Molecular biology labs spin PCR strips to collect samples and pellet precipitates. They need a fixed-angle rotor with a sealed lid that takes four strips at once in a bench microcentrifuge they already own. If a tube leaks, the spill must stay inside, and the closed rotor must come off the shaft for opening in a safety cabinet. Rotors are changed several times a day.

Pellets should gather near the tube tips, and liquid should stay off the caps when the rotor stops.

The shaft ends in a cone, 13 mm at its large end, 14 mm long, tapering 1 in 5 on diameter, with an M6 thread in its tip. It turns anticlockwise from above and takes at least 12 s to reach speed or stop. Users have a 5 mm hex key.

Tubes are 6.0 mm across and 21 mm long, with a 17° included cone over the last 11 mm. A linking band's underside lies 4.2 mm below the rims. A full, capped strip weighs 3 g.

The maker is a small precision machine shop. Its lathes have no face-grooving tools, and dedicated tooling may cost €5,000 at most.

| Item | Target or limit |
|---|---|
| Yearly volume | 1,500 |
| Load | 4 strips of 8 tubes of 0.2 mL, 9 mm pitch |
| Top speed | 15,000 rpm |
| Field at every tube tip | at least 17,000 × g |
| Stress at top speed | at most a third of yield |
| Space in the bowl | 195 mm across, 45 mm high |
| Mass, loaded | at most 1.4 kg |
| Closing the lid | by hand, at most 2 N m and 5 turns |
| Leaks at speed | none out of the closed rotor |
| Cleaning and storage | steam at 121 °C, 70% ethanol; down to −20 °C |
| Factory cost | at most €150 |

# The design

**What 15,000 rpm asks**

The shaft turns at 1,571 rad/s. A full strip, with its centre of mass at about 70 mm radius, pulls 0.003 × 1,571² × 0.070 = 520 N. Anything loose near the rim becomes a heavy load, so I keep fasteners near the axis. Steam, ethanol and cold settle the seal material, and daily rotor changes settle the shaft seat.

**Placing the tubes**

1. *Four straight rows form a square, with tubes at 45°, tips down and outward.* Upright tubes would meet the field too: with 4 mm of wall at the 195 mm limit, the middle ones reach about 21,000 × g. But their pellets would spread along the tube wall. Flat tubes would pellet at the tip, then let liquid run to the caps at rest. 45° serves both needs: at rest, 0.2 mL reaches up to about 3.8 mm below the rim, while the cap's plug ends at 2.5 mm.

2. *The body is 176 mm across.* The middle tips lie at 77.5 mm, which gives 1,571² × 0.0775 / 9.81 = 19,500 × g. The end tips lie at 83.5 mm and see about 21,000 × g. About 2.7 mm of wall remains behind the end pockets.

3. *The strip's band carries it, not the tube cones.* Each blind pocket has a 6.2 mm mouth and is 17.8 mm deep. With the band on the slope, the cone stands 0.08 mm clear and the tip about 1 mm clear, so spinning doesn't wedge the tube. At speed the pocket wall backs it. The slope starts to curve at the end pockets, so these get 8 mm spot faces.

**A body that holds itself together**

4. *The body is aluminium 7075-T6.* A uniform disc with a small bore sees about 0.83ρv² = 0.83 × 2,810 × 138.2² = 45 MPa at the bore. The hub's fit adds up to 50 MPa, for 95 MPa together. A third of typical yield is 165 MPa for 7075 and only 92 MPa for 6061. Steel would make the body 2.8 times as heavy, over 2 kg. Titanium works against the cost aim.

5. *It is cut from a sawn disc.* Forging would save chips, but its die doesn't fit the tooling budget.

**Getting on and off the shaft**

6. *A separate hub of 17-4PH stainless steel carries the shaft seat and the lid's thread.* A cone bored straight into the body would save a piece, but aluminium would wear with daily changes.

7. *A nut holds the hub, and a light press fit only centres it.* At 121 °C aluminium outgrows steel by about 0.025 mm across the 20 mm bore, more than the 0.02 mm fit. A fit tight enough to survive that would load the bore further. An M20 × 1 nut at 20 N m clamps the body under the hub's flange with 20 / (0.2 × 0.020) = 5 kN.

8. *The seat is relieved over the length of the body's bore.* It bears on a land at each end, so the press fit can't make it rock. The seat is 15 mm deep, 1 mm more than the shaft's cone. At equal depth, a seat slightly too wide would rest on the shaft's tip, and the rotor could work loose at speed. With a taper of 1 in 5, the tip stays clear until the seat is 1 / 5 = 0.2 mm too wide. Seating on the cone is still to be tested before release.

9. *An M6 screw with a conical spring washer gives about 2.5 kN.* With friction of 0.15 and a mean radius of 5.8 mm, the cone passes 0.15 × 2,500 × 0.0058 / 0.249 = 8.7 N m, where 0.249 is sin 5.7° + 0.15 cos 5.7°. Even with all 1.2 kg at the rim, a 12 s run-up needs only 1.2 N m.

10. *The same screw pulls the rotor off.* The cone's 5.7° half-angle is below the friction angle of 8.5°, so it sticks. On loosening, the screw's collar rises 5.1 mm to a circlip. About 2.4 mm of full thread is still engaged to jack the rotor free.

**Closing without dragging the rim seal**

11. *One central knob closes the lid.* A 5 g latch at 88 mm radius would pull 1.1 kN. A screw thread round the rim would need about 315 N × 82 mm × 0.15 = 3.9 N m. The knob needs 315 × (10.7 × 0.15 + 16.7 × 0.10) = 1.0 N m for its M22 × 1 thread and washer, or about 1.1 N m with seal drag. The 315 N is an estimate for the rim seal and trapped air.

12. *The knob turns while the lid stands still.* It floats 4 mm in the lid, the length of its thread, and presses through a PTFE washer. The rim O-ring is therefore squeezed without rubbing.

13. *The lid lands metal on metal on a 45° cone.* This centres it and fixes the rim seal's gap at 1.6 mm, a squeeze of about 19%. A 15° dovetail keeps the stretched O-ring on the open rotor. The lid's 170.2 mm wall holds it in at speed.

14. *The chamber is a ring round the post.* O-rings at the rim, in the lid's bore, on the hub and under its flange close it. A 16 mm hole in the knob reaches the screw's 5 mm hex socket outside the seals, so the rotor comes off while shut.

15. *Lid and knob are aluminium 6061-T6.* A free ring of the lid's size sees ρv² = 2,700 × 137² = 51 MPa, against 92 MPa allowed.

**Making 1,500 a year**

- Body: turned, with bore and rim in one chucking. The recess and flange O-ring groove are milled, then all four rows in one clamping on a tilted indexer. Balanced, then anodised with the bore masked.
- Hub: turned from aged bar; shaft seat and press diameter ground in one holding.
- Hub nut (stainless 304): clamping face and thread turned in one chucking.
- Rotor screw (17-4PH): turned and threaded, with a broached socket.
- Lid: cone, seal step and bore turned in one chucking. Its ring-shaped hollow is milled, since the lathes can't groove a face.
- Knob: turned, with a cut straight knurl.
- Thrust washer: turned and parted from PTFE tube.
- Bought: four EPDM O-rings, spring washer, bore circlip and a self-locking spiral ring. EPDM bears steam, ethanol and −20 °C.

**Putting it together**

1. Lay the flange O-ring in the body, press in the hub and fit the nut with sealing thread lock.
2. Drop in the spring washer and screw. Hold the screw up and fit the circlip over its collar.
3. Fit the greased hub O-ring and the rim O-ring.
4. Put the greased knob O-ring and the washer into the lid. Pass the knob through and wind on the spiral ring.
5. Trim the balance by drilling the nut; proof-spin and leak-test.

**Check against the brief**

- Volume: 1,500 a year suits these processes; no forging die or mould is needed.
- Load: met; 32 pockets at 9 mm pitch, with the lid 5 mm above the highest cap edge.
- Speed and stress: to be tested. The simple sum at the bore is 95 MPa against 165 MPa, but leaves out the pockets and the heavier rim; the stress with both must be worked out before release.
- Field: met; 19,500 × g at the middle tips, against 17,000 × g.
- Space: met; 176 mm across and 39.5 mm high, or 43.5 mm with the knob unscrewed, in a space of 195 mm by 45 mm.
- Mass: met; 1.2 kg loaded, against 1.4 kg.
- Closing: four turns, met; torque to be tested, estimated at 1.1 N m to land the lid and 1.5 N m tightened.
- Leaks: to be tested.
- Cleaning and storage: materials chosen for it; seal life to be tested, with renewal planned after about 50 autoclave cycles.
- Cost: not costed. Aluminium from sawn discs, standard rings and no dies serve it, but the rotor has yet to be priced against €150 and its dedicated tooling against €5,000.

Weak spots still open:

- There is no relief valve, so the rotor must be autoclaved with the knob loose. If the buyer can't ensure that, the lid needs a valve.
- It must never run without its lid, which holds the rim O-ring. I must ask whether a warning on the body is enough; otherwise the body needs its own wall round the ring.
- A plain spiral ring on the knob would start to lift at an estimated 9,600 rpm, so only the self-locking kind may replace it. The spare parts list must say so.
- Users must load opposite strips equally. The buyer has to state how much imbalance the centrifuge bears.

design.py (build123d, millimetres) builds the pieces and their assembly, and ends with product, the parts list, where each made piece names the folder of its shop programs. Its other words: bodies: what moves as one, the first standing still; joins: how the copies of a body hold; joints: a tree, each at 0 in the pose drawn; after: joints that move first; loose: taken away before the rest moves; flexible: thin and springy; stops: copies that meet at the end of a range; order: each copy with the way it comes from, and how far; show: about six seconds of the product at work; hosted: borne by the machine named in part_of; part_of: the larger machine; yearly: how many are made in a year; spec: the ratings, loads, sizes and flows of such a product; turn: leaves its place by turning; aside: pushed off its place meanwhile.

FILE: design.py
"""Fixed-angle microcentrifuge rotor for four strips of eight 0.2 mL PCR tubes, with a sealed screw-down lid."""

import math

from build123d import *


EDGE = 0.4  # edge break
CHAMFER = 0.7  # lead-in of threads
THREAD_PLAY = 0.06  # the hub's threads are cut this much under size (6g), and the knob's as much over size, for its anodising
CLIP_PLAY = 0.1  # a circlip's groove is this much wider than the ring
CLIP_HOLE = 2  # holes in the circlips
LEAD_L = 1.1  # lead-in of faces that slide onto an O-ring
LEAD_ANGLE = 20
LEAD_R = 1  # blends the neck's lead-in into its sealing face

# Rotor body; z = 0 is its underside
BODY_D = 176
FOOT_D = 171
FOOT_H = 6
LEDGE_D = 170
LEDGE_Z = 17  # the rim O-ring lies here
SPIGOT_D = 165.8
SPIGOT_Z = 20
SPIGOT_CONE = 0.8  # 45 degrees; the lid lands on it and is centred by it
DOVETAIL = 15  # the spigot leans out over the O-ring and keeps it down
RIM_RING = (160, 2)  # O-ring, bore and cord; stretched 3 %
CROWN_D = 163  # foot of the cone that rises to the top face
TOP_D = 154
BODY_H = 22
HUB_BORE = 20
COUNTERBORE_D = 32  # takes the hub's nut
COUNTERBORE_Z = 4
FLANGE_RING = (24, 1)  # O-ring under the hub's flange; it keeps spills out of the fit
FLANGE_GLAND = 0.8  # 20 % squeeze
FLANGE_GLAND_W = 1.4
FLOOR_Z = 11
FLOOR_SIDE = 119
FLOOR_CORNER = 28
TUBE_ANGLE = 45
ROWS = 4
ROW_RISE = 6  # pocket mouths above the floor

# Pockets: "tube 0.2 hole" at "pitch 9"
TUBES = 8
PITCH = 9
POCKET_D = 6.2
POCKET_LEAD = 0.5
POCKET_CONE = 17  # included angle
POCKET_END_R = 1.5
SPOT_D = 8  # the end pockets are spot-faced where the slope curves, so that the strip's band lies flat
POCKET_PLAY = 0.08  # round the tube's cone when the strip's band lies on the slope: a spin can't wedge it

# Hub; z as for the body
HUB_PRESS = 0.02  # +-0.005; it only centres the body, whose bore stands under 50 MPa at rest
PRESS_LEAD = 0.6
PRESS_ANGLE = 15
HUB_Z = 0.5  # its end stays clear of the bench
FLANGE_D = 27
FLANGE_Z = 12
POST_D = 22  # M22 x 1
POST_PITCH = 1
POST_Z = 30
THREAD_Z = 20
UNDERCUT_D = 20.4
UNDERCUT_Z = 18
LAND_D = 22.8  # carries the O-ring, so that the knob's sealing bore stays clear of the thread
HUB_RING = (19.5, 2)  # O-ring
HUB_GLAND = 1.65  # 17 % squeeze in the knob's neck
HUB_GROOVE_W = 2.6
HUB_RING_Z = 15.6
WELL_D = 18
WELL_Z = 18.4
SEAT_D = 13  # the centrifuge's own shaft cone, 1 in 5
SEAT_TAPER = 1 / 5
SEAT_DEPTH = 14
SEAT_RUNOUT = 1  # the seat goes on past the shaft's tip, so that a slightly wide one still bears on the cone
SEAT_RELIEF_D = 12.6  # the cone is relieved inside the press fit and bears on a land at each end
SCREW_HOLE = 6.6

# Hub nut, M20 x 1: at 20 N m it clamps the body under the flange with 5 kN; set with a sealing thread lock for 180 C
NUT_D = 30
NUT_PITCH = 1
NUT_UNDERCUT_D = 18.6
NUT_UNDERCUT_W = 1.5
PIN_HOLES = 4  # for a pin spanner
PIN_HOLE_D = 2.5
PIN_CIRCLE = 25

# Bore circlip DIN 472 18 x 1
BORE_CLIP_T = 1
BORE_CLIP_LUG = 4.1
BORE_CLIP_B = 2.2
BORE_CLIP_GROOVE = 19
BORE_CLIP_GAP = 4.6
BORE_CLIP_Z = 27.4

# Conical spring washer DIN 6796 for M6; it keeps the rotor screw's preload
DISC_OD = 14
DISC_ID = 6.4
DISC_T = 1.5
DISC_FREE = 2
DISC_STROKE = 0.12  # drawn pressed by the screw's 2.5 kN, a quarter of the way to flat

# Rotor screw; z = 0 is the underside of its collar
SCREW_D = 6  # M6 into the motor shaft
SCREW_PITCH = 1
SHANK_L = 14  # goes 8 into the shaft
SCREW_THREAD_L = 10.5
COLLAR_D = 17.6
COLLAR_T = 2
WAIST_D = 9.2  # clears the circlip's lugs while it is fitted, with the screw held up
WAIST_Z = 8.5
HEAD_D = 10.5
HEAD_Z = 17
SOCKET_AF = 5  # takes a 5 mm hex key, ISO 2936
SOCKET_PLAY = 0.04
SOCKET_MOUTH = 6
SOCKET_DEPTH = 5
PILOT_DEPTH = 6.5  # chip room for the broach
DRILL_POINT = 140

# Lid; z = 0 is the end of its skirt
LID_D = 175
LID_H = 13
LID_EDGE_R = 6
LID_WALL = 2
DISH_D = 110
DISH_FLOOR_D = 90
DISH_DEPTH = 3.5
DISH_BLEND = 5
DISH_WALL = 4
BELLY_D = 80  # flat underside of the dish
CEILING_D = 112
SKIRT_BORE = 164
SKIRT_R = 3
SPIGOT_PLAY = 0.2
RIM_GLAND = 1.6  # over the ledge when the lid has landed: the O-ring is squeezed 18 %, as a face seal
RIM_GLAND_D = 170.2  # holds the O-ring in at speed
LID_BORE = 30
NECK_RING = (29.5, 1.5)  # O-ring in that bore, round the knob's neck
NECK_GLAND = 1.25  # 16 % squeeze
NECK_GLAND_W = 2

# Thrust washer
WASHER_OD = 36
WASHER_ID = 30.2
WASHER_T = 1.5

# Knob; z = 0 is the underside of its grip
KNOB_D = 54
KNOB_H = 11.5
KNOB_CHAMFER = 0.5
KNURL_MODULE = 0.3
KNURL_FLANK = 25
CUP_D = 49
CUP_Z = 5.5
CUP_R = 1
KEY_HOLE = 16
KNOB_CEILING_Z = 3
KNOB_RELIEF_W = 1.5
KNOB_THREAD_L = 4  # M22 x 1, four turns as on a cap; under 15 MPa in shear at a hand's full torque
NECK_PLAY = 0.2
NECK_END_D = 29  # under the O-ring's bore, so that the retaining ring's groove passes it without touching
NECK_L = 15  # ends 1 over the hub's flange when the lid lands; the flange stops overtightening
GUIDE_BORE = 22.5  # rides on the post
NECK_BORE = 23  # slides over the hub's O-ring
NECK_BORE_L = 6.5

# Two-turn spiral retaining ring, self-locking and balanced, for the groove of DIN 471 29 x 1.5
NECK_CLIP_T = 1.5
NECK_CLIP_LEAF = 0.7
NECK_CLIP_B = 3.2
NECK_CLIP_GROOVE = 27.6
NECK_CLIP_GAP = 2
LOCK_L = 2  # tabs that keep the ring from opening at speed
LOCK_W = 1
LOCK_ANGLE = 15  # each side of the gap

# Strip of "tube 0.2" with its strip of domed caps
TUBE_D = 6
TUBE_L = 21
TUBE_CONE_L = 11
TUBE_WALL = 0.3
TUBE_RIM_D = 7
TUBE_RIM_T = 1
BAND_D = 7.8
BAND_Z = -3.6
WEB_T = 0.6
LINK_W = 3
CAP_D = 7.4
PLUG_L = 2.5
PLUG_GRIP = 0.04
DOME_H = 2.2
DOME_WALL = 0.4
CAP_LINK_D = 3.6
CAP_LINK_OFFSET = 2
TAB_W = 5.5
TAB_L = 8

LID_BEARING = -60
LID_FALL = -54
LID_OFFSET = 132
LID_TILT = 8.3
LID_LIFT = 40
STRIP_TRAVEL = 18

DOVETAIL_Z = SPIGOT_Z - SPIGOT_CONE
DOVETAIL_D = SPIGOT_D - 2 * (DOVETAIL_Z - LEDGE_Z) * math.tan(math.radians(DOVETAIL))
RIM_RING_D = DOVETAIL_D + RIM_RING[1] / math.tan(math.radians(45 - DOVETAIL / 2))
SKIRT_PILOT_D = SPIGOT_D + SPIGOT_PLAY
SKIRT_CONE_Z = DOVETAIL_Z - LEDGE_Z - SPIGOT_PLAY / 2
SKIRT_CONE_H = (SKIRT_PILOT_D - SKIRT_BORE) / 2
LEAD_W = LEAD_L * math.tan(math.radians(LEAD_ANGLE))
PRESS_D = HUB_BORE + HUB_PRESS
PRESS_Z = COUNTERBORE_Z + NUT_UNDERCUT_W
PRESS_LEAD_D = PRESS_D - 2 * PRESS_LEAD * math.tan(math.radians(PRESS_ANGLE))
NUT_T = COUNTERBORE_Z - HUB_Z
HUB_GROOVE_D = NECK_BORE - 2 * HUB_GLAND
KNURL_TEETH = round(KNOB_D / KNURL_MODULE) - 2
NECK_D = LID_BORE - NECK_PLAY
DISH_Z = LID_H - DISH_DEPTH
BELLY_Z = DISH_Z - DISH_WALL
KNOB_Z = DISH_Z + WASHER_T
NECK_GROOVE_D = NECK_D + 2 * NECK_GLAND
NECK_RING_Z = DISH_Z - DISH_WALL / 2
NECK_CLIP_Z = -WASHER_T - DISH_WALL - KNOB_THREAD_L - NECK_CLIP_T  # the knob floats in the lid by the length of its thread
NECK_LEAD_Z = NECK_CLIP_Z + NECK_CLIP_T
KNOB_THREAD_Z = KNOB_CEILING_Z - KNOB_RELIEF_W - KNOB_THREAD_L
DISC_H = DISC_FREE - DISC_STROKE
SCREW_Z = WELL_Z + DISC_H
SCREW_FLOAT = BORE_CLIP_Z - SCREW_Z - COLLAR_T
SEAT_END_D = SEAT_D - (SEAT_DEPTH + SEAT_RUNOUT) * SEAT_TAPER
ROW_Y = FLOOR_SIDE / 2 + ROW_RISE / math.tan(math.radians(TUBE_ANGLE))
ROW_Z = FLOOR_Z + ROW_RISE
HALF_CONE = math.radians(POCKET_CONE / 2)
STRIP_PROUD = WEB_T - BAND_Z
SHOULDER_DEPTH = TUBE_L - TUBE_CONE_L - STRIP_PROUD + POCKET_PLAY / math.sin(HALF_CONE)  # where the pocket is as wide as the tube
ON_BASE = (Align.CENTER, Align.CENTER, Align.MIN)

# Each row's frame: x along the row, z out of the pockets
ROW_PLACES = [Rot(0, 0, 360 / ROWS * i) * Pos(0, ROW_Y, ROW_Z) * Rot(TUBE_ANGLE, 0, 0) for i in range(ROWS)]


def groove(inner_d, outer_d, z, width):
    """The section of a square ring groove, from z upward."""
    with BuildSketch(Plane.XZ) as section:
        with Locations((inner_d / 2, z)):
            Rectangle((outer_d - inner_d) / 2, width, align=Align.MIN)
    return section.sketch


def rim(part, d, z):
    """The circular edge of diameter d at height z."""
    return [e for e in part.edges().filter_by(GeomType.CIRCLE) if abs(2 * e.radius - d) < 1e-3 and abs(e.arc_center.Z - z) < 1e-3]


def pocket():
    """Lead-in, parallel mouth, the tube's cone and a round end."""
    r, slope = POCKET_D / 2, math.tan(HALF_CONE)
    end_r = POCKET_END_R * math.cos(HALF_CONE)
    cone_z = -SHOULDER_DEPTH + (r - TUBE_D / 2) / slope
    end_z = cone_z - (r - end_r) / slope
    tip_z = end_z - POCKET_END_R * (1 - math.sin(HALF_CONE))
    with BuildPart() as form:
        with BuildSketch(Plane.XZ):
            with BuildLine():
                Polyline((0, tip_z), (0, POCKET_LEAD), (r + 2 * POCKET_LEAD, POCKET_LEAD), (r, -POCKET_LEAD), (r, cone_z), (end_r, end_z))
                RadiusArc((end_r, end_z), (0, tip_z), POCKET_END_R)
            make_face()
        revolve(axis=Axis.Z)
    return form.part


def make_rotor_body():
    form = pocket()
    with BuildPart() as body:
        with BuildSketch(Plane.XZ):
            Polygon((HUB_BORE / 2, COUNTERBORE_Z), (COUNTERBORE_D / 2, COUNTERBORE_Z), (COUNTERBORE_D / 2, 0), (FOOT_D / 2, 0), (BODY_D / 2, FOOT_H),
                    (LEDGE_D / 2, LEDGE_Z), (DOVETAIL_D / 2, LEDGE_Z), (SPIGOT_D / 2, DOVETAIL_Z), (SPIGOT_D / 2 - SPIGOT_CONE, SPIGOT_Z),
                    (CROWN_D / 2, SPIGOT_Z), (TOP_D / 2, BODY_H), (HUB_BORE / 2, BODY_H), align=None)
        revolve(axis=Axis.Z)
        fillet(rim(body, LEDGE_D, LEDGE_Z) + rim(body, COUNTERBORE_D, COUNTERBORE_Z), EDGE)
        # Square recess with sloping sides
        with BuildSketch(Plane.XY.offset(FLOOR_Z)):
            RectangleRounded(FLOOR_SIDE, FLOOR_SIDE, FLOOR_CORNER)
        extrude(amount=BODY_H - FLOOR_Z, taper=TUBE_ANGLE - 90, mode=Mode.SUBTRACT)
        chamfer(rim(body, HUB_BORE, FLOOR_Z) + rim(body, COUNTERBORE_D, 0), EDGE)
        # Groove for the O-ring under the hub's flange
        revolve(groove(sum(FLANGE_RING) - FLANGE_GLAND_W, sum(FLANGE_RING) + FLANGE_GLAND_W, FLOOR_Z - FLANGE_GLAND, FLANGE_GLAND), Axis.Z, mode=Mode.SUBTRACT)
        # A row of pockets in each side
        with Locations(*ROW_PLACES):
            with GridLocations(PITCH, 0, TUBES, 1):
                add(form, mode=Mode.SUBTRACT)
            with GridLocations(PITCH * (TUBES - 1), 0, 2, 1):
                Cylinder(SPOT_D / 2, POCKET_LEAD, align=ON_BASE, mode=Mode.SUBTRACT)
    return body.part


def make_hub():
    with BuildPart() as hub:
        # Nut thread, press fit, flange, seal land and post
        with BuildSketch(Plane.XZ):
            Polygon((0, HUB_Z), (HUB_BORE / 2, HUB_Z), (HUB_BORE / 2, PRESS_Z - PRESS_LEAD), (PRESS_LEAD_D / 2, PRESS_Z), (PRESS_D / 2, PRESS_Z + PRESS_LEAD),
                    (PRESS_D / 2, FLOOR_Z), (FLANGE_D / 2, FLOOR_Z), (FLANGE_D / 2, FLANGE_Z), (LAND_D / 2, FLANGE_Z), (LAND_D / 2, UNDERCUT_Z),
                    (POST_D / 2, UNDERCUT_Z), (POST_D / 2, POST_Z), (0, POST_Z), align=None)
        revolve(axis=Axis.Z)
        # Thread undercuts and O-ring groove
        revolve(groove(NUT_UNDERCUT_D, PRESS_D, COUNTERBORE_Z, NUT_UNDERCUT_W), Axis.Z, mode=Mode.SUBTRACT)
        revolve(groove(UNDERCUT_D, POST_D, UNDERCUT_Z, THREAD_Z - UNDERCUT_Z), Axis.Z, mode=Mode.SUBTRACT)
        revolve(groove(HUB_GROOVE_D, LAND_D, HUB_RING_Z - HUB_GROOVE_W / 2, HUB_GROOVE_W), Axis.Z, mode=Mode.SUBTRACT)
        # Shaft seat with its relief, screw hole, and the well for the screw's collar
        with Locations((0, 0, HUB_Z)):
            Cone(SEAT_D / 2, SEAT_END_D / 2, SEAT_DEPTH + SEAT_RUNOUT, align=ON_BASE, mode=Mode.SUBTRACT)
        with Locations((0, 0, COUNTERBORE_Z)):
            Cylinder(SEAT_RELIEF_D / 2, FLOOR_Z - COUNTERBORE_Z, align=ON_BASE, mode=Mode.SUBTRACT)
        with Locations((0, 0, POST_Z)):
            CounterBoreHole(SCREW_HOLE / 2, WELL_D / 2, POST_Z - WELL_Z)
        revolve(groove(WELL_D, BORE_CLIP_GROOVE, BORE_CLIP_Z, BORE_CLIP_T + CLIP_PLAY), Axis.Z, mode=Mode.SUBTRACT)
        chamfer(rim(hub, POST_D, POST_Z) + rim(hub, POST_D, THREAD_Z) + rim(hub, HUB_BORE, HUB_Z), CHAMFER)
        chamfer(rim(hub, FLANGE_D, FLANGE_Z) + rim(hub, LAND_D, UNDERCUT_Z) + rim(hub, WELL_D, POST_Z) + rim(hub, SEAT_D, HUB_Z), EDGE)
    return hub.part


def make_hub_nut():
    with BuildPart() as nut:
        Cylinder(NUT_D / 2, NUT_T, align=ON_BASE)
        chamfer(rim(nut, NUT_D, 0) + rim(nut, NUT_D, NUT_T), EDGE)
        Hole(HUB_BORE / 2)
        with PolarLocations(PIN_CIRCLE / 2, PIN_HOLES):
            Hole(PIN_HOLE_D / 2)
    return nut.part


def make_rotor_screw():
    point = SOCKET_AF / 2 / math.tan(math.radians(DRILL_POINT / 2))
    with BuildPart() as screw:
        Cylinder(COLLAR_D / 2, COLLAR_T, align=ON_BASE)
        Cylinder(WAIST_D / 2, WAIST_Z, align=ON_BASE)
        with Locations((0, 0, WAIST_Z)):
            Cylinder(HEAD_D / 2, HEAD_Z - WAIST_Z, align=ON_BASE)
        with Locations((0, 0, -SHANK_L)):
            Cylinder(SCREW_D / 2, SHANK_L, align=ON_BASE)
        chamfer(rim(screw, HEAD_D, HEAD_Z) + rim(screw, SCREW_D, -SHANK_L), CHAMFER)
        # Drilled pilot and hex socket
        with Locations((0, 0, HEAD_Z)):
            CounterSinkHole(SOCKET_AF / 2, SOCKET_MOUTH / 2, PILOT_DEPTH, counter_sink_angle=90)
        with Locations((0, 0, HEAD_Z - PILOT_DEPTH - point)):
            Cone(0, SOCKET_AF / 2, point, align=ON_BASE, mode=Mode.SUBTRACT)
        with BuildSketch(Plane.XY.offset(HEAD_Z)):
            RegularPolygon((SOCKET_AF + SOCKET_PLAY) / 2, 6, major_radius=False)
        extrude(amount=-SOCKET_DEPTH, mode=Mode.SUBTRACT)
    return screw.part


def make_lid():
    ceiling = LID_H - LID_WALL
    with BuildPart() as lid:
        # Inside the skirt: the cone that lands on the spigot, and the step that presses the rim O-ring
        with BuildSketch(Plane.XZ):
            Polygon((LID_BORE / 2, BELLY_Z), (BELLY_D / 2, BELLY_Z), (CEILING_D / 2, ceiling), (SKIRT_BORE / 2, ceiling),
                    (SKIRT_BORE / 2, SKIRT_CONE_Z + SKIRT_CONE_H), (SKIRT_PILOT_D / 2, SKIRT_CONE_Z), (SKIRT_PILOT_D / 2, RIM_GLAND),
                    (RIM_GLAND_D / 2, RIM_GLAND), (RIM_GLAND_D / 2, 0), (LID_D / 2, 0), (LID_D / 2, LID_H), (DISH_D / 2, LID_H),
                    (DISH_FLOOR_D / 2, DISH_Z), (LID_BORE / 2, DISH_Z), align=None)
        revolve(axis=Axis.Z)
        fillet(rim(lid, LID_D, LID_H), LID_EDGE_R)
        fillet(rim(lid, SKIRT_BORE, ceiling) + rim(lid, CEILING_D, ceiling), SKIRT_R)
        fillet(rim(lid, DISH_D, LID_H) + rim(lid, DISH_FLOOR_D, DISH_Z), DISH_BLEND)
        chamfer(rim(lid, LID_D, 0) + rim(lid, LID_BORE, DISH_Z) + rim(lid, LID_BORE, BELLY_Z), EDGE)
        chamfer(rim(lid, RIM_GLAND_D, 0) + rim(lid, SKIRT_PILOT_D, RIM_GLAND), EDGE / 2)
        # Groove for the knob's O-ring
        revolve(groove(LID_BORE, NECK_GROOVE_D, NECK_RING_Z - NECK_GLAND_W / 2, NECK_GLAND_W), Axis.Z, mode=Mode.SUBTRACT)
    return lid.part


def make_knob():
    depth = 1.25 * KNURL_MODULE  # under the pitch circle
    root, mouth = (math.pi * KNURL_MODULE / 4 + h * math.tan(math.radians(KNURL_FLANK)) for h in (-depth, depth))
    with BuildPart() as knob:
        Cylinder(KNOB_D / 2, KNOB_H, align=ON_BASE)
        # Neck: slim end, lead-in and sealing face
        with BuildSketch(Plane.XZ):
            Polygon((0, 0), (0, -NECK_L), (NECK_END_D / 2, -NECK_L), (NECK_END_D / 2, NECK_LEAD_Z), (NECK_D / 2, NECK_LEAD_Z + LEAD_L), (NECK_D / 2, 0), align=None)
        revolve(axis=Axis.Z)
        fillet(rim(knob, NECK_D, NECK_LEAD_Z + LEAD_L), LEAD_R)
        # Seal bore with its lead-in, guide and thread
        with Locations((0, 0, -NECK_L)):
            Cone(NECK_BORE / 2 + LEAD_W, NECK_BORE / 2, LEAD_L, align=ON_BASE, mode=Mode.SUBTRACT)
            Cylinder(NECK_BORE / 2, NECK_BORE_L, align=ON_BASE, mode=Mode.SUBTRACT)
            Cylinder(GUIDE_BORE / 2, NECK_L + KNOB_THREAD_Z, align=ON_BASE, mode=Mode.SUBTRACT)
            Cylinder(POST_D / 2, NECK_L + KNOB_CEILING_Z, align=ON_BASE, mode=Mode.SUBTRACT)
        # Cup, with the hole for the hex key
        with Locations((0, 0, KNOB_H)):
            CounterBoreHole(KEY_HOLE / 2, CUP_D / 2, KNOB_H - CUP_Z)
        fillet(rim(knob, CUP_D, CUP_Z), CUP_R)
        # Thread relief and circlip groove
        revolve(groove(POST_D, GUIDE_BORE, KNOB_CEILING_Z - KNOB_RELIEF_W, KNOB_RELIEF_W), Axis.Z, mode=Mode.SUBTRACT)
        revolve(groove(NECK_CLIP_GROOVE, NECK_D, NECK_CLIP_Z - CLIP_PLAY, NECK_CLIP_T + CLIP_PLAY), Axis.Z, mode=Mode.SUBTRACT)
        chamfer(rim(knob, KNOB_D, KNOB_H) + rim(knob, KNOB_D, 0), KNOB_CHAMFER)
        chamfer(rim(knob, CUP_D, KNOB_H) + rim(knob, KEY_HOLE, CUP_Z) + rim(knob, NECK_END_D, -NECK_L), EDGE)
        # Straight knurl
        with BuildSketch():
            with PolarLocations(KNOB_D / 2 - KNURL_MODULE, KNURL_TEETH, start_angle=180 / KNURL_TEETH):
                Polygon((-depth, root), (-depth, -root), (depth, -mouth), (depth, mouth), align=None)
        extrude(amount=KNOB_H, mode=Mode.SUBTRACT)
    return knob.part


def make_thrust_washer():
    with BuildPart() as washer:
        Cylinder(WASHER_OD / 2, WASHER_T, align=ON_BASE)
        Hole(WASHER_ID / 2)
    return washer.part


def make_o_ring(bore, cord):
    with BuildPart() as ring:
        Torus((bore + cord) / 2, cord / 2)
    return ring.part


def make_disc_spring():
    with BuildPart() as disc:
        with BuildSketch(Plane.XZ):
            Polygon((DISC_OD / 2, 0), (DISC_OD / 2, DISC_T), (DISC_ID / 2, DISC_H), (DISC_ID / 2, DISC_H - DISC_T), align=None)
        revolve(axis=Axis.Z)
    return disc.part


def make_screw_circlip():
    outer = BORE_CLIP_GROOVE / 2
    reach, across = outer - BORE_CLIP_LUG + CLIP_HOLE, BORE_CLIP_GAP / 2 + CLIP_HOLE
    turn = math.asin(across / reach)
    with BuildPart() as ring:
        with BuildSketch() as flat:
            Circle(outer + BORE_CLIP_B)
            with Locations((0, -0.2 * BORE_CLIP_B)):
                Circle(outer - 0.8 * BORE_CLIP_B, mode=Mode.SUBTRACT)  # the ring thins towards its lugs
            with Locations(Rot(0, 0, math.degrees(turn)) * Pos(-BORE_CLIP_GAP / 4, -outer)):
                Rectangle(2 * CLIP_HOLE + BORE_CLIP_GAP / 2, 2 * BORE_CLIP_LUG)
            mirror(about=Plane.YZ)
            Circle(outer, mode=Mode.INTERSECT)
            Rectangle(BORE_CLIP_GAP, 2 * outer, align=(Align.CENTER, Align.MAX), mode=Mode.SUBTRACT)
            fillet(flat.vertices(), 0.2 * BORE_CLIP_B)
            with Locations(*[(side * across, -reach * math.cos(turn)) for side in (-1, 1)]):
                Circle(CLIP_HOLE / 2, mode=Mode.SUBTRACT)  # for the pliers
        extrude(amount=BORE_CLIP_T)
    return ring.part


def make_knob_circlip():
    inner, upper, half = NECK_CLIP_GROOVE / 2, NECK_CLIP_T - NECK_CLIP_LEAF, NECK_CLIP_GAP / 2
    with BuildPart() as ring:
        with BuildSketch(Plane.XY, Plane.XY.offset(upper)):
            Circle(inner + NECK_CLIP_B)
            Circle(inner, mode=Mode.SUBTRACT)
            Rectangle(NECK_CLIP_GAP, 2 * inner, align=(Align.CENTER, Align.MAX), mode=Mode.SUBTRACT)
            with Locations((0, inner + NECK_CLIP_B / 2)):
                Circle(CLIP_HOLE / 2, mode=Mode.SUBTRACT)  # balances the gap
        extrude(amount=NECK_CLIP_LEAF)
        # The strip crosses from the lower turn to the upper in the gap
        with BuildSketch(Plane.XZ.offset(inner)):
            Polygon((-half, 0), (half, upper), (half, NECK_CLIP_T), (-half, NECK_CLIP_LEAF), align=None)
        extrude(amount=NECK_CLIP_B)
        # Each free end has a slot, in which a tab of the other turn stands
        for side, slot_z, tab_z in ((1, 0, 0), (-1, upper, NECK_CLIP_LEAF)):
            with Locations(Rot(0, 0, side * LOCK_ANGLE) * Pos(0, -inner - NECK_CLIP_B / 2)):
                with Locations((0, 0, slot_z)):
                    Box(LOCK_L + CLIP_PLAY, LOCK_W + CLIP_PLAY, NECK_CLIP_LEAF, align=ON_BASE, mode=Mode.SUBTRACT)
                with Locations((0, 0, tab_z)):
                    Box(LOCK_L, LOCK_W, upper, align=ON_BASE)
    return ring.part


def make_tube_strip():
    r, shoulder = TUBE_D / 2, TUBE_CONE_L - TUBE_L
    tip_r = r - TUBE_CONE_L * math.tan(HALF_CONE)
    with BuildPart() as tube:
        with BuildSketch(Plane.XZ) as section:
            Polygon((0, -TUBE_L), (tip_r, -TUBE_L), (r, shoulder), (r, -TUBE_RIM_T), (TUBE_RIM_D / 2, -TUBE_RIM_T), (TUBE_RIM_D / 2, 0), (r - TUBE_WALL, 0),
                    (r - TUBE_WALL, shoulder), (tip_r - TUBE_WALL, 3 * TUBE_WALL - TUBE_L), (0, TUBE_WALL - TUBE_L), align=None)
            fillet(section.vertices().group_by(Axis.Y)[0].sort_by(Axis.X)[-1], 4 * TUBE_WALL)
        revolve(axis=Axis.Z)
    with BuildPart() as strip:
        # The band that links the tubes
        with BuildSketch(Plane.XY.offset(BAND_Z)):
            Rectangle(PITCH * (TUBES - 1), LINK_W)
            with GridLocations(PITCH, 0, TUBES, 1):
                Circle(BAND_D / 2)
                Circle(r - TUBE_WALL / 2, mode=Mode.SUBTRACT)
        extrude(amount=-WEB_T)
        with GridLocations(PITCH, 0, TUBES, 1):
            add(tube.part)
    return strip.part


def make_cap_strip():
    r = (TUBE_D + PLUG_GRIP) / 2 - TUBE_WALL
    top = WEB_T + DOME_H
    with BuildPart() as cap:
        with BuildSketch(Plane.XZ):
            with BuildLine():
                Polyline((r - DOME_WALL, WEB_T), (r - DOME_WALL, -PLUG_L), (r, -PLUG_L), (r, WEB_T))
                TangentArc((0, top), (r, WEB_T), tangent=(1, 0))
                TangentArc((0, top - DOME_WALL), (r - DOME_WALL, WEB_T), tangent=(1, 0))
                Line((0, top), (0, top - DOME_WALL))
            make_face()
        revolve(axis=Axis.Z)
    with BuildPart() as strip:
        # Flanges, links and a pull tab at each end
        with BuildSketch():
            with GridLocations(PITCH * (TUBES - 1) + TAB_L, 0, 2, 1):
                RectangleRounded(TAB_L, TAB_W, 1)
            with Locations((0, CAP_LINK_OFFSET)):
                with GridLocations(PITCH, 0, TUBES - 1, 1):
                    Circle(CAP_LINK_D / 2)
            with GridLocations(PITCH, 0, TUBES, 1):
                Circle(CAP_D / 2)
                Circle(r - DOME_WALL / 2, mode=Mode.SUBTRACT)
        extrude(amount=WEB_T)
        with GridLocations(PITCH, 0, TUBES, 1):
            add(cap.part)
    return strip.part


TILT = math.radians(LID_TILT)
LID_RISE = (LID_D / 2 - EDGE) * math.sin(TILT)
LID_PLACE = Rot(0, 0, LID_BEARING) * Pos(LID_OFFSET, 0, LID_RISE) * Rot(0, 0, LID_FALL - LID_BEARING) * Rot(0, LID_TILT, 0)
KNOB_PLACE = LID_PLACE * Pos(0, 0, KNOB_Z)
STRIP_PLACES = [row * Pos(0, 0, STRIP_PROUD) for row in ROW_PLACES]

if __name__ == "__main__":
    tube_strip, cap_strip = make_tube_strip(), make_cap_strip()
    assembly = Compound(children=[
        Location() * make_rotor_body(),  # Rotor body-1
        Location() * make_hub(),  # Hub-1
        Pos(0, 0, FLOOR_Z - FLANGE_GLAND / 2) * make_o_ring(*FLANGE_RING),  # Flange O-ring-1
        Pos(0, 0, HUB_Z) * make_hub_nut(),  # Hub nut-1
        Pos(0, 0, LEDGE_Z + RIM_RING[1] / 2) * make_o_ring(RIM_RING_D - RIM_RING[1], RIM_RING[1]),  # Rim O-ring-1
        Pos(0, 0, HUB_RING_Z) * make_o_ring(*HUB_RING),  # Hub O-ring-1
        Pos(0, 0, WELL_Z) * make_disc_spring(),  # Disc spring-1
        Pos(0, 0, SCREW_Z) * make_rotor_screw(),  # Rotor screw-1
        Pos(0, 0, BORE_CLIP_Z) * Rot(0, 0, -90) * make_screw_circlip(),  # Screw circlip-1
        LID_PLACE * make_lid(),  # Lid-1
        LID_PLACE * Pos(0, 0, DISH_Z) * make_thrust_washer(),  # Thrust washer-1
        KNOB_PLACE * make_knob(),  # Knob-1
        LID_PLACE * Pos(0, 0, NECK_RING_Z) * make_o_ring(*NECK_RING),  # Knob O-ring-1
        KNOB_PLACE * Pos(0, 0, NECK_CLIP_Z) * make_knob_circlip(),  # Knob circlip-1
        *[place * tube_strip for place in STRIP_PLACES],  # Tube strip
        *[place * cap_strip for place in STRIP_PLACES],  # Cap strip
    ])


def way(place):
    """The direction of a place's z axis."""
    return list(Plane(place).z_dir)


UP, NORMAL = Vector(0, 0, 1), Plane(LID_PLACE).z_dir
CHORD = Vector(0, 0, LEDGE_Z) - LID_PLACE.position
CARRY_AXIS = CHORD.cross(NORMAL - UP).normalized()
CARRY_TURN = NORMAL.cross(CARRY_AXIS).get_signed_angle(UP.cross(CARRY_AXIS), CARRY_AXIS)
CARRY_AT = LID_PLACE.position + (CHORD + CARRY_AXIS.cross(CHORD) / math.tan(math.radians(CARRY_TURN / 2))) / 2
LID_AXIS = way(LID_PLACE)
LID_DOWN = [-v for v in LID_AXIS]
KNOB_TURN = 360 * KNOB_THREAD_L / POST_PITCH
SCREW_TURN = 360 * SCREW_FLOAT / SCREW_PITCH
SCREW_SNUG = 360 * DISC_STROKE / SCREW_PITCH  # the collar meets the disc spring
SEAL = {"material": "rubber EPDM", "finish": "black rubber"}
WARE = {"material": "PP medical", "finish": "translucent white plastic", "prop": True}

# What the hand grips, and what resists it
BY_HAND = {"hold": "Rotor body-1", "source": "worked"}
BY_SCREW = {"joint": "screw", "grip": "Rotor screw-1", "at": [0, 0, SCREW_Z + HEAD_Z], "by": [["Rotor screw-1", "Disc spring-1"], "the motor shaft's thread"], **BY_HAND}
BY_STRIP = {"joint": "strip 1", "grip": "Cap strip-1", "at": list(STRIP_PLACES[0].position), "by": [["Tube strip-1", "Rotor body-1"]], **BY_HAND}
BY_LID = {"joint": "lid.slide", "grip": "Knob-1", "at": list((KNOB_PLACE * Pos(0, 0, KNOB_H / 2)).position), "by": [], **BY_HAND}
BY_KNOB = {"joint": "knob", "grip": "Knob-1", "at": list((KNOB_PLACE * Pos(KNOB_D / 2, 0, KNOB_H / 2)).position),
           "by": [["Knob-1", "Hub-1"], ["Knob-1", "Thrust washer-1"], ["Knob-1", "Knob O-ring-1"], ["Knob-1", "Hub O-ring-1"], ["Lid-1", "Rim O-ring-1"], "trapped air"], **BY_HAND}

product = {
    "name": "PCR strip rotor with sealed lid",
    "yearly": 1500,
    "part_of": "microcentrifuge",
    "pieces": {
        "Rotor body": {"folder": "rotor_body", "material": "aluminium 7075-T6", "finish": "black anodised"},
        "Hub": {"folder": "hub", "material": "stainless steel 17-4PH", "finish": "blackened steel",
                "threads": [{"male": True, "d": POST_D, "pitch": POST_PITCH, "from": [0, 0, THREAD_Z], "to": [0, 0, POST_Z]},
                            {"male": True, "d": HUB_BORE, "pitch": NUT_PITCH, "from": [0, 0, HUB_Z], "to": [0, 0, COUNTERBORE_Z]}]},
        "Hub nut": {"folder": "hub_nut", "material": "stainless steel 304", "finish": "stainless steel",
                    "threads": [{"male": False, "d": HUB_BORE, "pitch": NUT_PITCH, "from": [0, 0, 0], "to": [0, 0, NUT_T]}]},
        "Rotor screw": {"folder": "rotor_screw", "material": "stainless steel 17-4PH", "finish": "stainless steel",
                        "threads": [{"male": True, "d": SCREW_D, "pitch": SCREW_PITCH, "from": [0, 0, -SHANK_L], "to": [0, 0, SCREW_THREAD_L - SHANK_L]}]},
        "Lid": {"folder": "lid", "material": "aluminium 6061-T6", "finish": "black anodised"},
        "Knob": {"folder": "knob", "material": "aluminium 6061-T6", "finish": "blue anodised",
                 "threads": [{"male": False, "d": POST_D, "pitch": POST_PITCH, "from": [0, 0, KNOB_THREAD_Z], "to": [0, 0, KNOB_THREAD_Z + KNOB_THREAD_L]}]},
        "Thrust washer": {"folder": "thrust_washer", "material": "PTFE", "finish": "white plastic"},
        "Flange O-ring": {"bought": "ORING {}x{}".format(*FLANGE_RING), **SEAL},
        "Hub O-ring": {"bought": "O-ring {} x {}, EPDM 50 Shore A, greased".format(*HUB_RING), "grams": 0.2, **SEAL},
        "Rim O-ring": {"bought": "O-ring {} x {}, EPDM 50 Shore A".format(*RIM_RING), "grams": 1.8, **SEAL},
        "Knob O-ring": {"bought": "O-ring {} x {}, EPDM 50 Shore A, greased".format(*NECK_RING), "grams": 0.2, **SEAL},
        "Disc spring": {"bought": "conical spring washer DIN 6796 M6, 14 x 6.4 x 1.5", "material": "stainless spring steel 301", "finish": "stainless steel", "grams": 1.4},
        "Screw circlip": {"bought": "bore circlip DIN 472 18 x 1, groove 19 x 1.1", "material": "stainless spring steel 301", "finish": "blackened steel", "grams": 0.7, "flexible": True},
        "Knob circlip": {"bought": "spiral retaining ring for shaft 29, two turns, self-locking, balanced, groove 27.6 x 1.6", "material": "stainless spring steel 301", "finish": "stainless steel", "grams": 3.5, "flexible": True},
        "Tube strip": {"bought": "PCR strip, 8 x 0.2 mL", "grams": 1.0, **WARE},
        "Cap strip": {"bought": "PCR cap strip, 8 domed caps", "grams": 0.4, **WARE},
    },
    "bodies": {
        "rotor": ["Rotor body-1", "Hub-1", "Hub nut-1", "Flange O-ring-1", "Hub O-ring-1", "Rim O-ring-1", "Disc spring-1", "Screw circlip-1"],
        "screw": ["Rotor screw-1"],
        "lid": ["Lid-1", "Knob O-ring-1", "Thrust washer-1"],
        "knob": ["Knob-1", "Knob circlip-1"],
        **{f"strip {i}": [f"Tube strip-{i}", f"Cap strip-{i}"] for i in range(1, ROWS + 1)},
    },
    "joins": [["Hub-1", "Rotor body-1", "press"], ["Hub nut-1", "Hub-1", "glue"], *[[f"Cap strip-{i}", f"Tube strip-{i}", "press"] for i in range(1, ROWS + 1)]],
    "joints": [
        # Until the knob is screwed down, the lid only lies on the rotor; with lid.turn at its end and lid.slide at 0 it sits on the spigot's cone
        {"name": "lid", "type": "turn-slide", "on": "rotor", "moves": "lid", "at": list(CARRY_AT), "axis": [0, 0, 1], "about": list(CARRY_AXIS),
         "range": {"slide": [0, LID_LIFT], "turn": [0, CARRY_TURN]}, "loose": True, "after": {"lid.slide": LID_LIFT, "knob": KNOB_TURN}},
        # The captive knob runs down the post's M22 x 1 until its washer clamps the seated lid on the rim seal;
        # off the post it slides and turns freely in the lid
        {"name": "knob", "type": "screw", "on": "lid", "moves": "knob", "at": list(KNOB_PLACE.position), "axis": LID_AXIS, "pitch": POST_PITCH, "range": [0, KNOB_TURN],
         "after": {"lid.turn": CARRY_TURN}},
        # At the circlip the screw turns on for 2.5 turns more and jacks the rotor off the cone; off the shaft it slides and turns freely
        {"name": "screw", "type": "screw", "on": "rotor", "moves": "screw", "at": [0, 0, SCREW_Z], "axis": [0, 0, 1], "pitch": SCREW_PITCH, "range": [0, SCREW_TURN], "hosted": True},
        *[{"name": f"strip {i}", "type": "slide", "on": "rotor", "moves": f"strip {i}", "at": list(place.position), "axis": way(place), "range": [0, STRIP_TRAVEL],
           "loose": True, "after": {"lid.slide": LID_LIFT}} for i, place in enumerate(STRIP_PLACES, 1)],
    ],
    "stops": [{"joint": "knob", "at": 0, "between": ["Knob-1", "Thrust washer-1"]},
              {"joint": "knob", "at": KNOB_TURN, "between": ["Knob circlip-1", "Lid-1"]},
              {"joint": "screw", "at": 0, "between": ["Rotor screw-1", "Disc spring-1"]},
              {"joint": "screw", "at": SCREW_TURN, "between": ["Rotor screw-1", "Screw circlip-1"]}],
    "order": [
        {"put": ["Rotor body-1"]},
        {"put": ["Flange O-ring-1"], "from": [0, 0, 1], "travel": 15},
        {"put": ["Hub-1"], "from": [0, 0, 1], "travel": 30},
        {"put": ["Hub nut-1"], "from": [0, 0, -1], "travel": 10},
        {"put": ["Disc spring-1"], "from": [0, 0, 1], "travel": 20},
        {"put": ["Rotor screw-1"], "from": [0, 0, 1], "travel": 30},
        {"put": ["Screw circlip-1"], "from": [0, 0, 1], "travel": 20, "aside": {"Rotor screw-1": [0, 0, SCREW_FLOAT / 2]}},
        {"put": ["Hub O-ring-1"], "from": [0, 0, 1], "travel": 30},
        {"put": ["Rim O-ring-1"], "from": [0, 0, 1], "travel": 25},
        *[step for i, place in enumerate(STRIP_PLACES, 1) for step in (
            {"group": f"capped strip {i}", "steps": [{"put": [f"Tube strip-{i}"]}, {"put": [f"Cap strip-{i}"], "from": way(place), "travel": 10}]},
            {"put": [f"@capped strip {i}"], "from": way(place), "travel": 25})],
        {"group": "lid", "steps": [
            {"put": ["Lid-1"]},
            {"put": ["Knob O-ring-1"], "from": LID_AXIS, "travel": 10},
            {"put": ["Thrust washer-1"], "from": LID_AXIS, "travel": 10},
            {"put": ["Knob-1"], "from": LID_AXIS, "travel": 25},
            {"put": ["Knob circlip-1"], "from": LID_DOWN, "travel": 20}]},
        {"put": ["@lid"], "from": [0, 0, 1], "travel": 40},
    ],
    "spec": {
        "rpm": 15000, "rcf": 20900, "grams": 1200, "range_c": [-20, 121], "meets": ["water", "ethanol", "autoclave"],
        # Only tubes and caps touch the sample; the others are the chamber that keeps a leak in
        "wetted": ["Tube strip-1", "Cap strip-1", "Rotor body-1", "Hub-1", "Lid-1", "Knob-1", "Knob circlip-1", "Rim O-ring-1", "Flange O-ring-1", "Hub O-ring-1", "Knob O-ring-1"],
        "mates": [["Rotor body-1", "tube 0.2 hole"], ["Rotor body-1", "pitch 9"]],
        "acts": [
            # Both hands carry the rotor by its body, onto the shaft and off it
            {"act": "lift", "mate": "motor shaft", "from": 0, "to": SEAT_DEPTH, "grip": "Rotor body-1", "at": [-BODY_D / 2, 0, FOOT_H], "by": [],
             "curve": [[0, 11.8], [SEAT_DEPTH, 11.8]], "source": "worked"},
            {"act": "rotor fix", **BY_SCREW, "from": SCREW_TURN, "to": 0, "curve": [[SCREW_TURN, 20], [SCREW_SNUG, 30], [0, 3000]]},
            {"act": "strip into its pockets", **BY_STRIP, "from": STRIP_TRAVEL, "to": 0, "curve": [[STRIP_TRAVEL, -0.01], [1, -0.01], [0, 0.06]]},
            {"act": "lift", **BY_LID, "from": 0, "to": LID_LIFT, "curve": [[0, 2.7], [LID_LIFT, 2.7]]},
            # The last half turn squeezes the rim O-ring with 250 N and the trapped air with 65 N; then the lid lands on its cone
            {"act": "rotor lid", **BY_KNOB, "from": KNOB_TURN, "to": 0, "curve": [[KNOB_TURN, 60], [900, 60], [650, 150], [200, 130], [20, 1100], [0, 1500]]},
            {"act": "rotor lid, loosened", **BY_KNOB, "from": 0, "to": KNOB_TURN, "curve": [[0, 1300], [20, 900], [200, 120], [550, 120], [900, 60], [KNOB_TURN, 60]]},
            {"act": "tube from hole", **BY_STRIP, "from": 0, "to": STRIP_TRAVEL, "curve": [[0, 0.04], [1, 0.014], [STRIP_TRAVEL, 0.012]]},
            {"act": "rotor fix, loosened", **BY_SCREW, "from": 0, "to": SCREW_TURN,
             "curve": [[0, 2400], [SCREW_SNUG, 30], [SCREW_TURN - 30, 20], [SCREW_TURN, 600]]},
        ],
    },
    "show": [
        {"move": {"lid.slide": LID_LIFT}, "seconds": 0.6},
        {"move": {"screw": SCREW_TURN, **{f"strip {i}": STRIP_TRAVEL for i in range(1, ROWS + 1)}}, "seconds": 0.8},
        {"move": {"screw": 0, **{f"strip {i}": 0 for i in range(1, ROWS + 1)}}, "seconds": 1},
        {"move": {"lid.turn": CARRY_TURN}, "seconds": 1.1},
        {"move": {"lid.slide": KNOB_THREAD_L}, "seconds": 0.7},
        {"move": {"lid.slide": 0, "knob": KNOB_TURN}, "seconds": 0.6},
        {"move": {"knob": 0}, "seconds": 1.6},
    ],
}
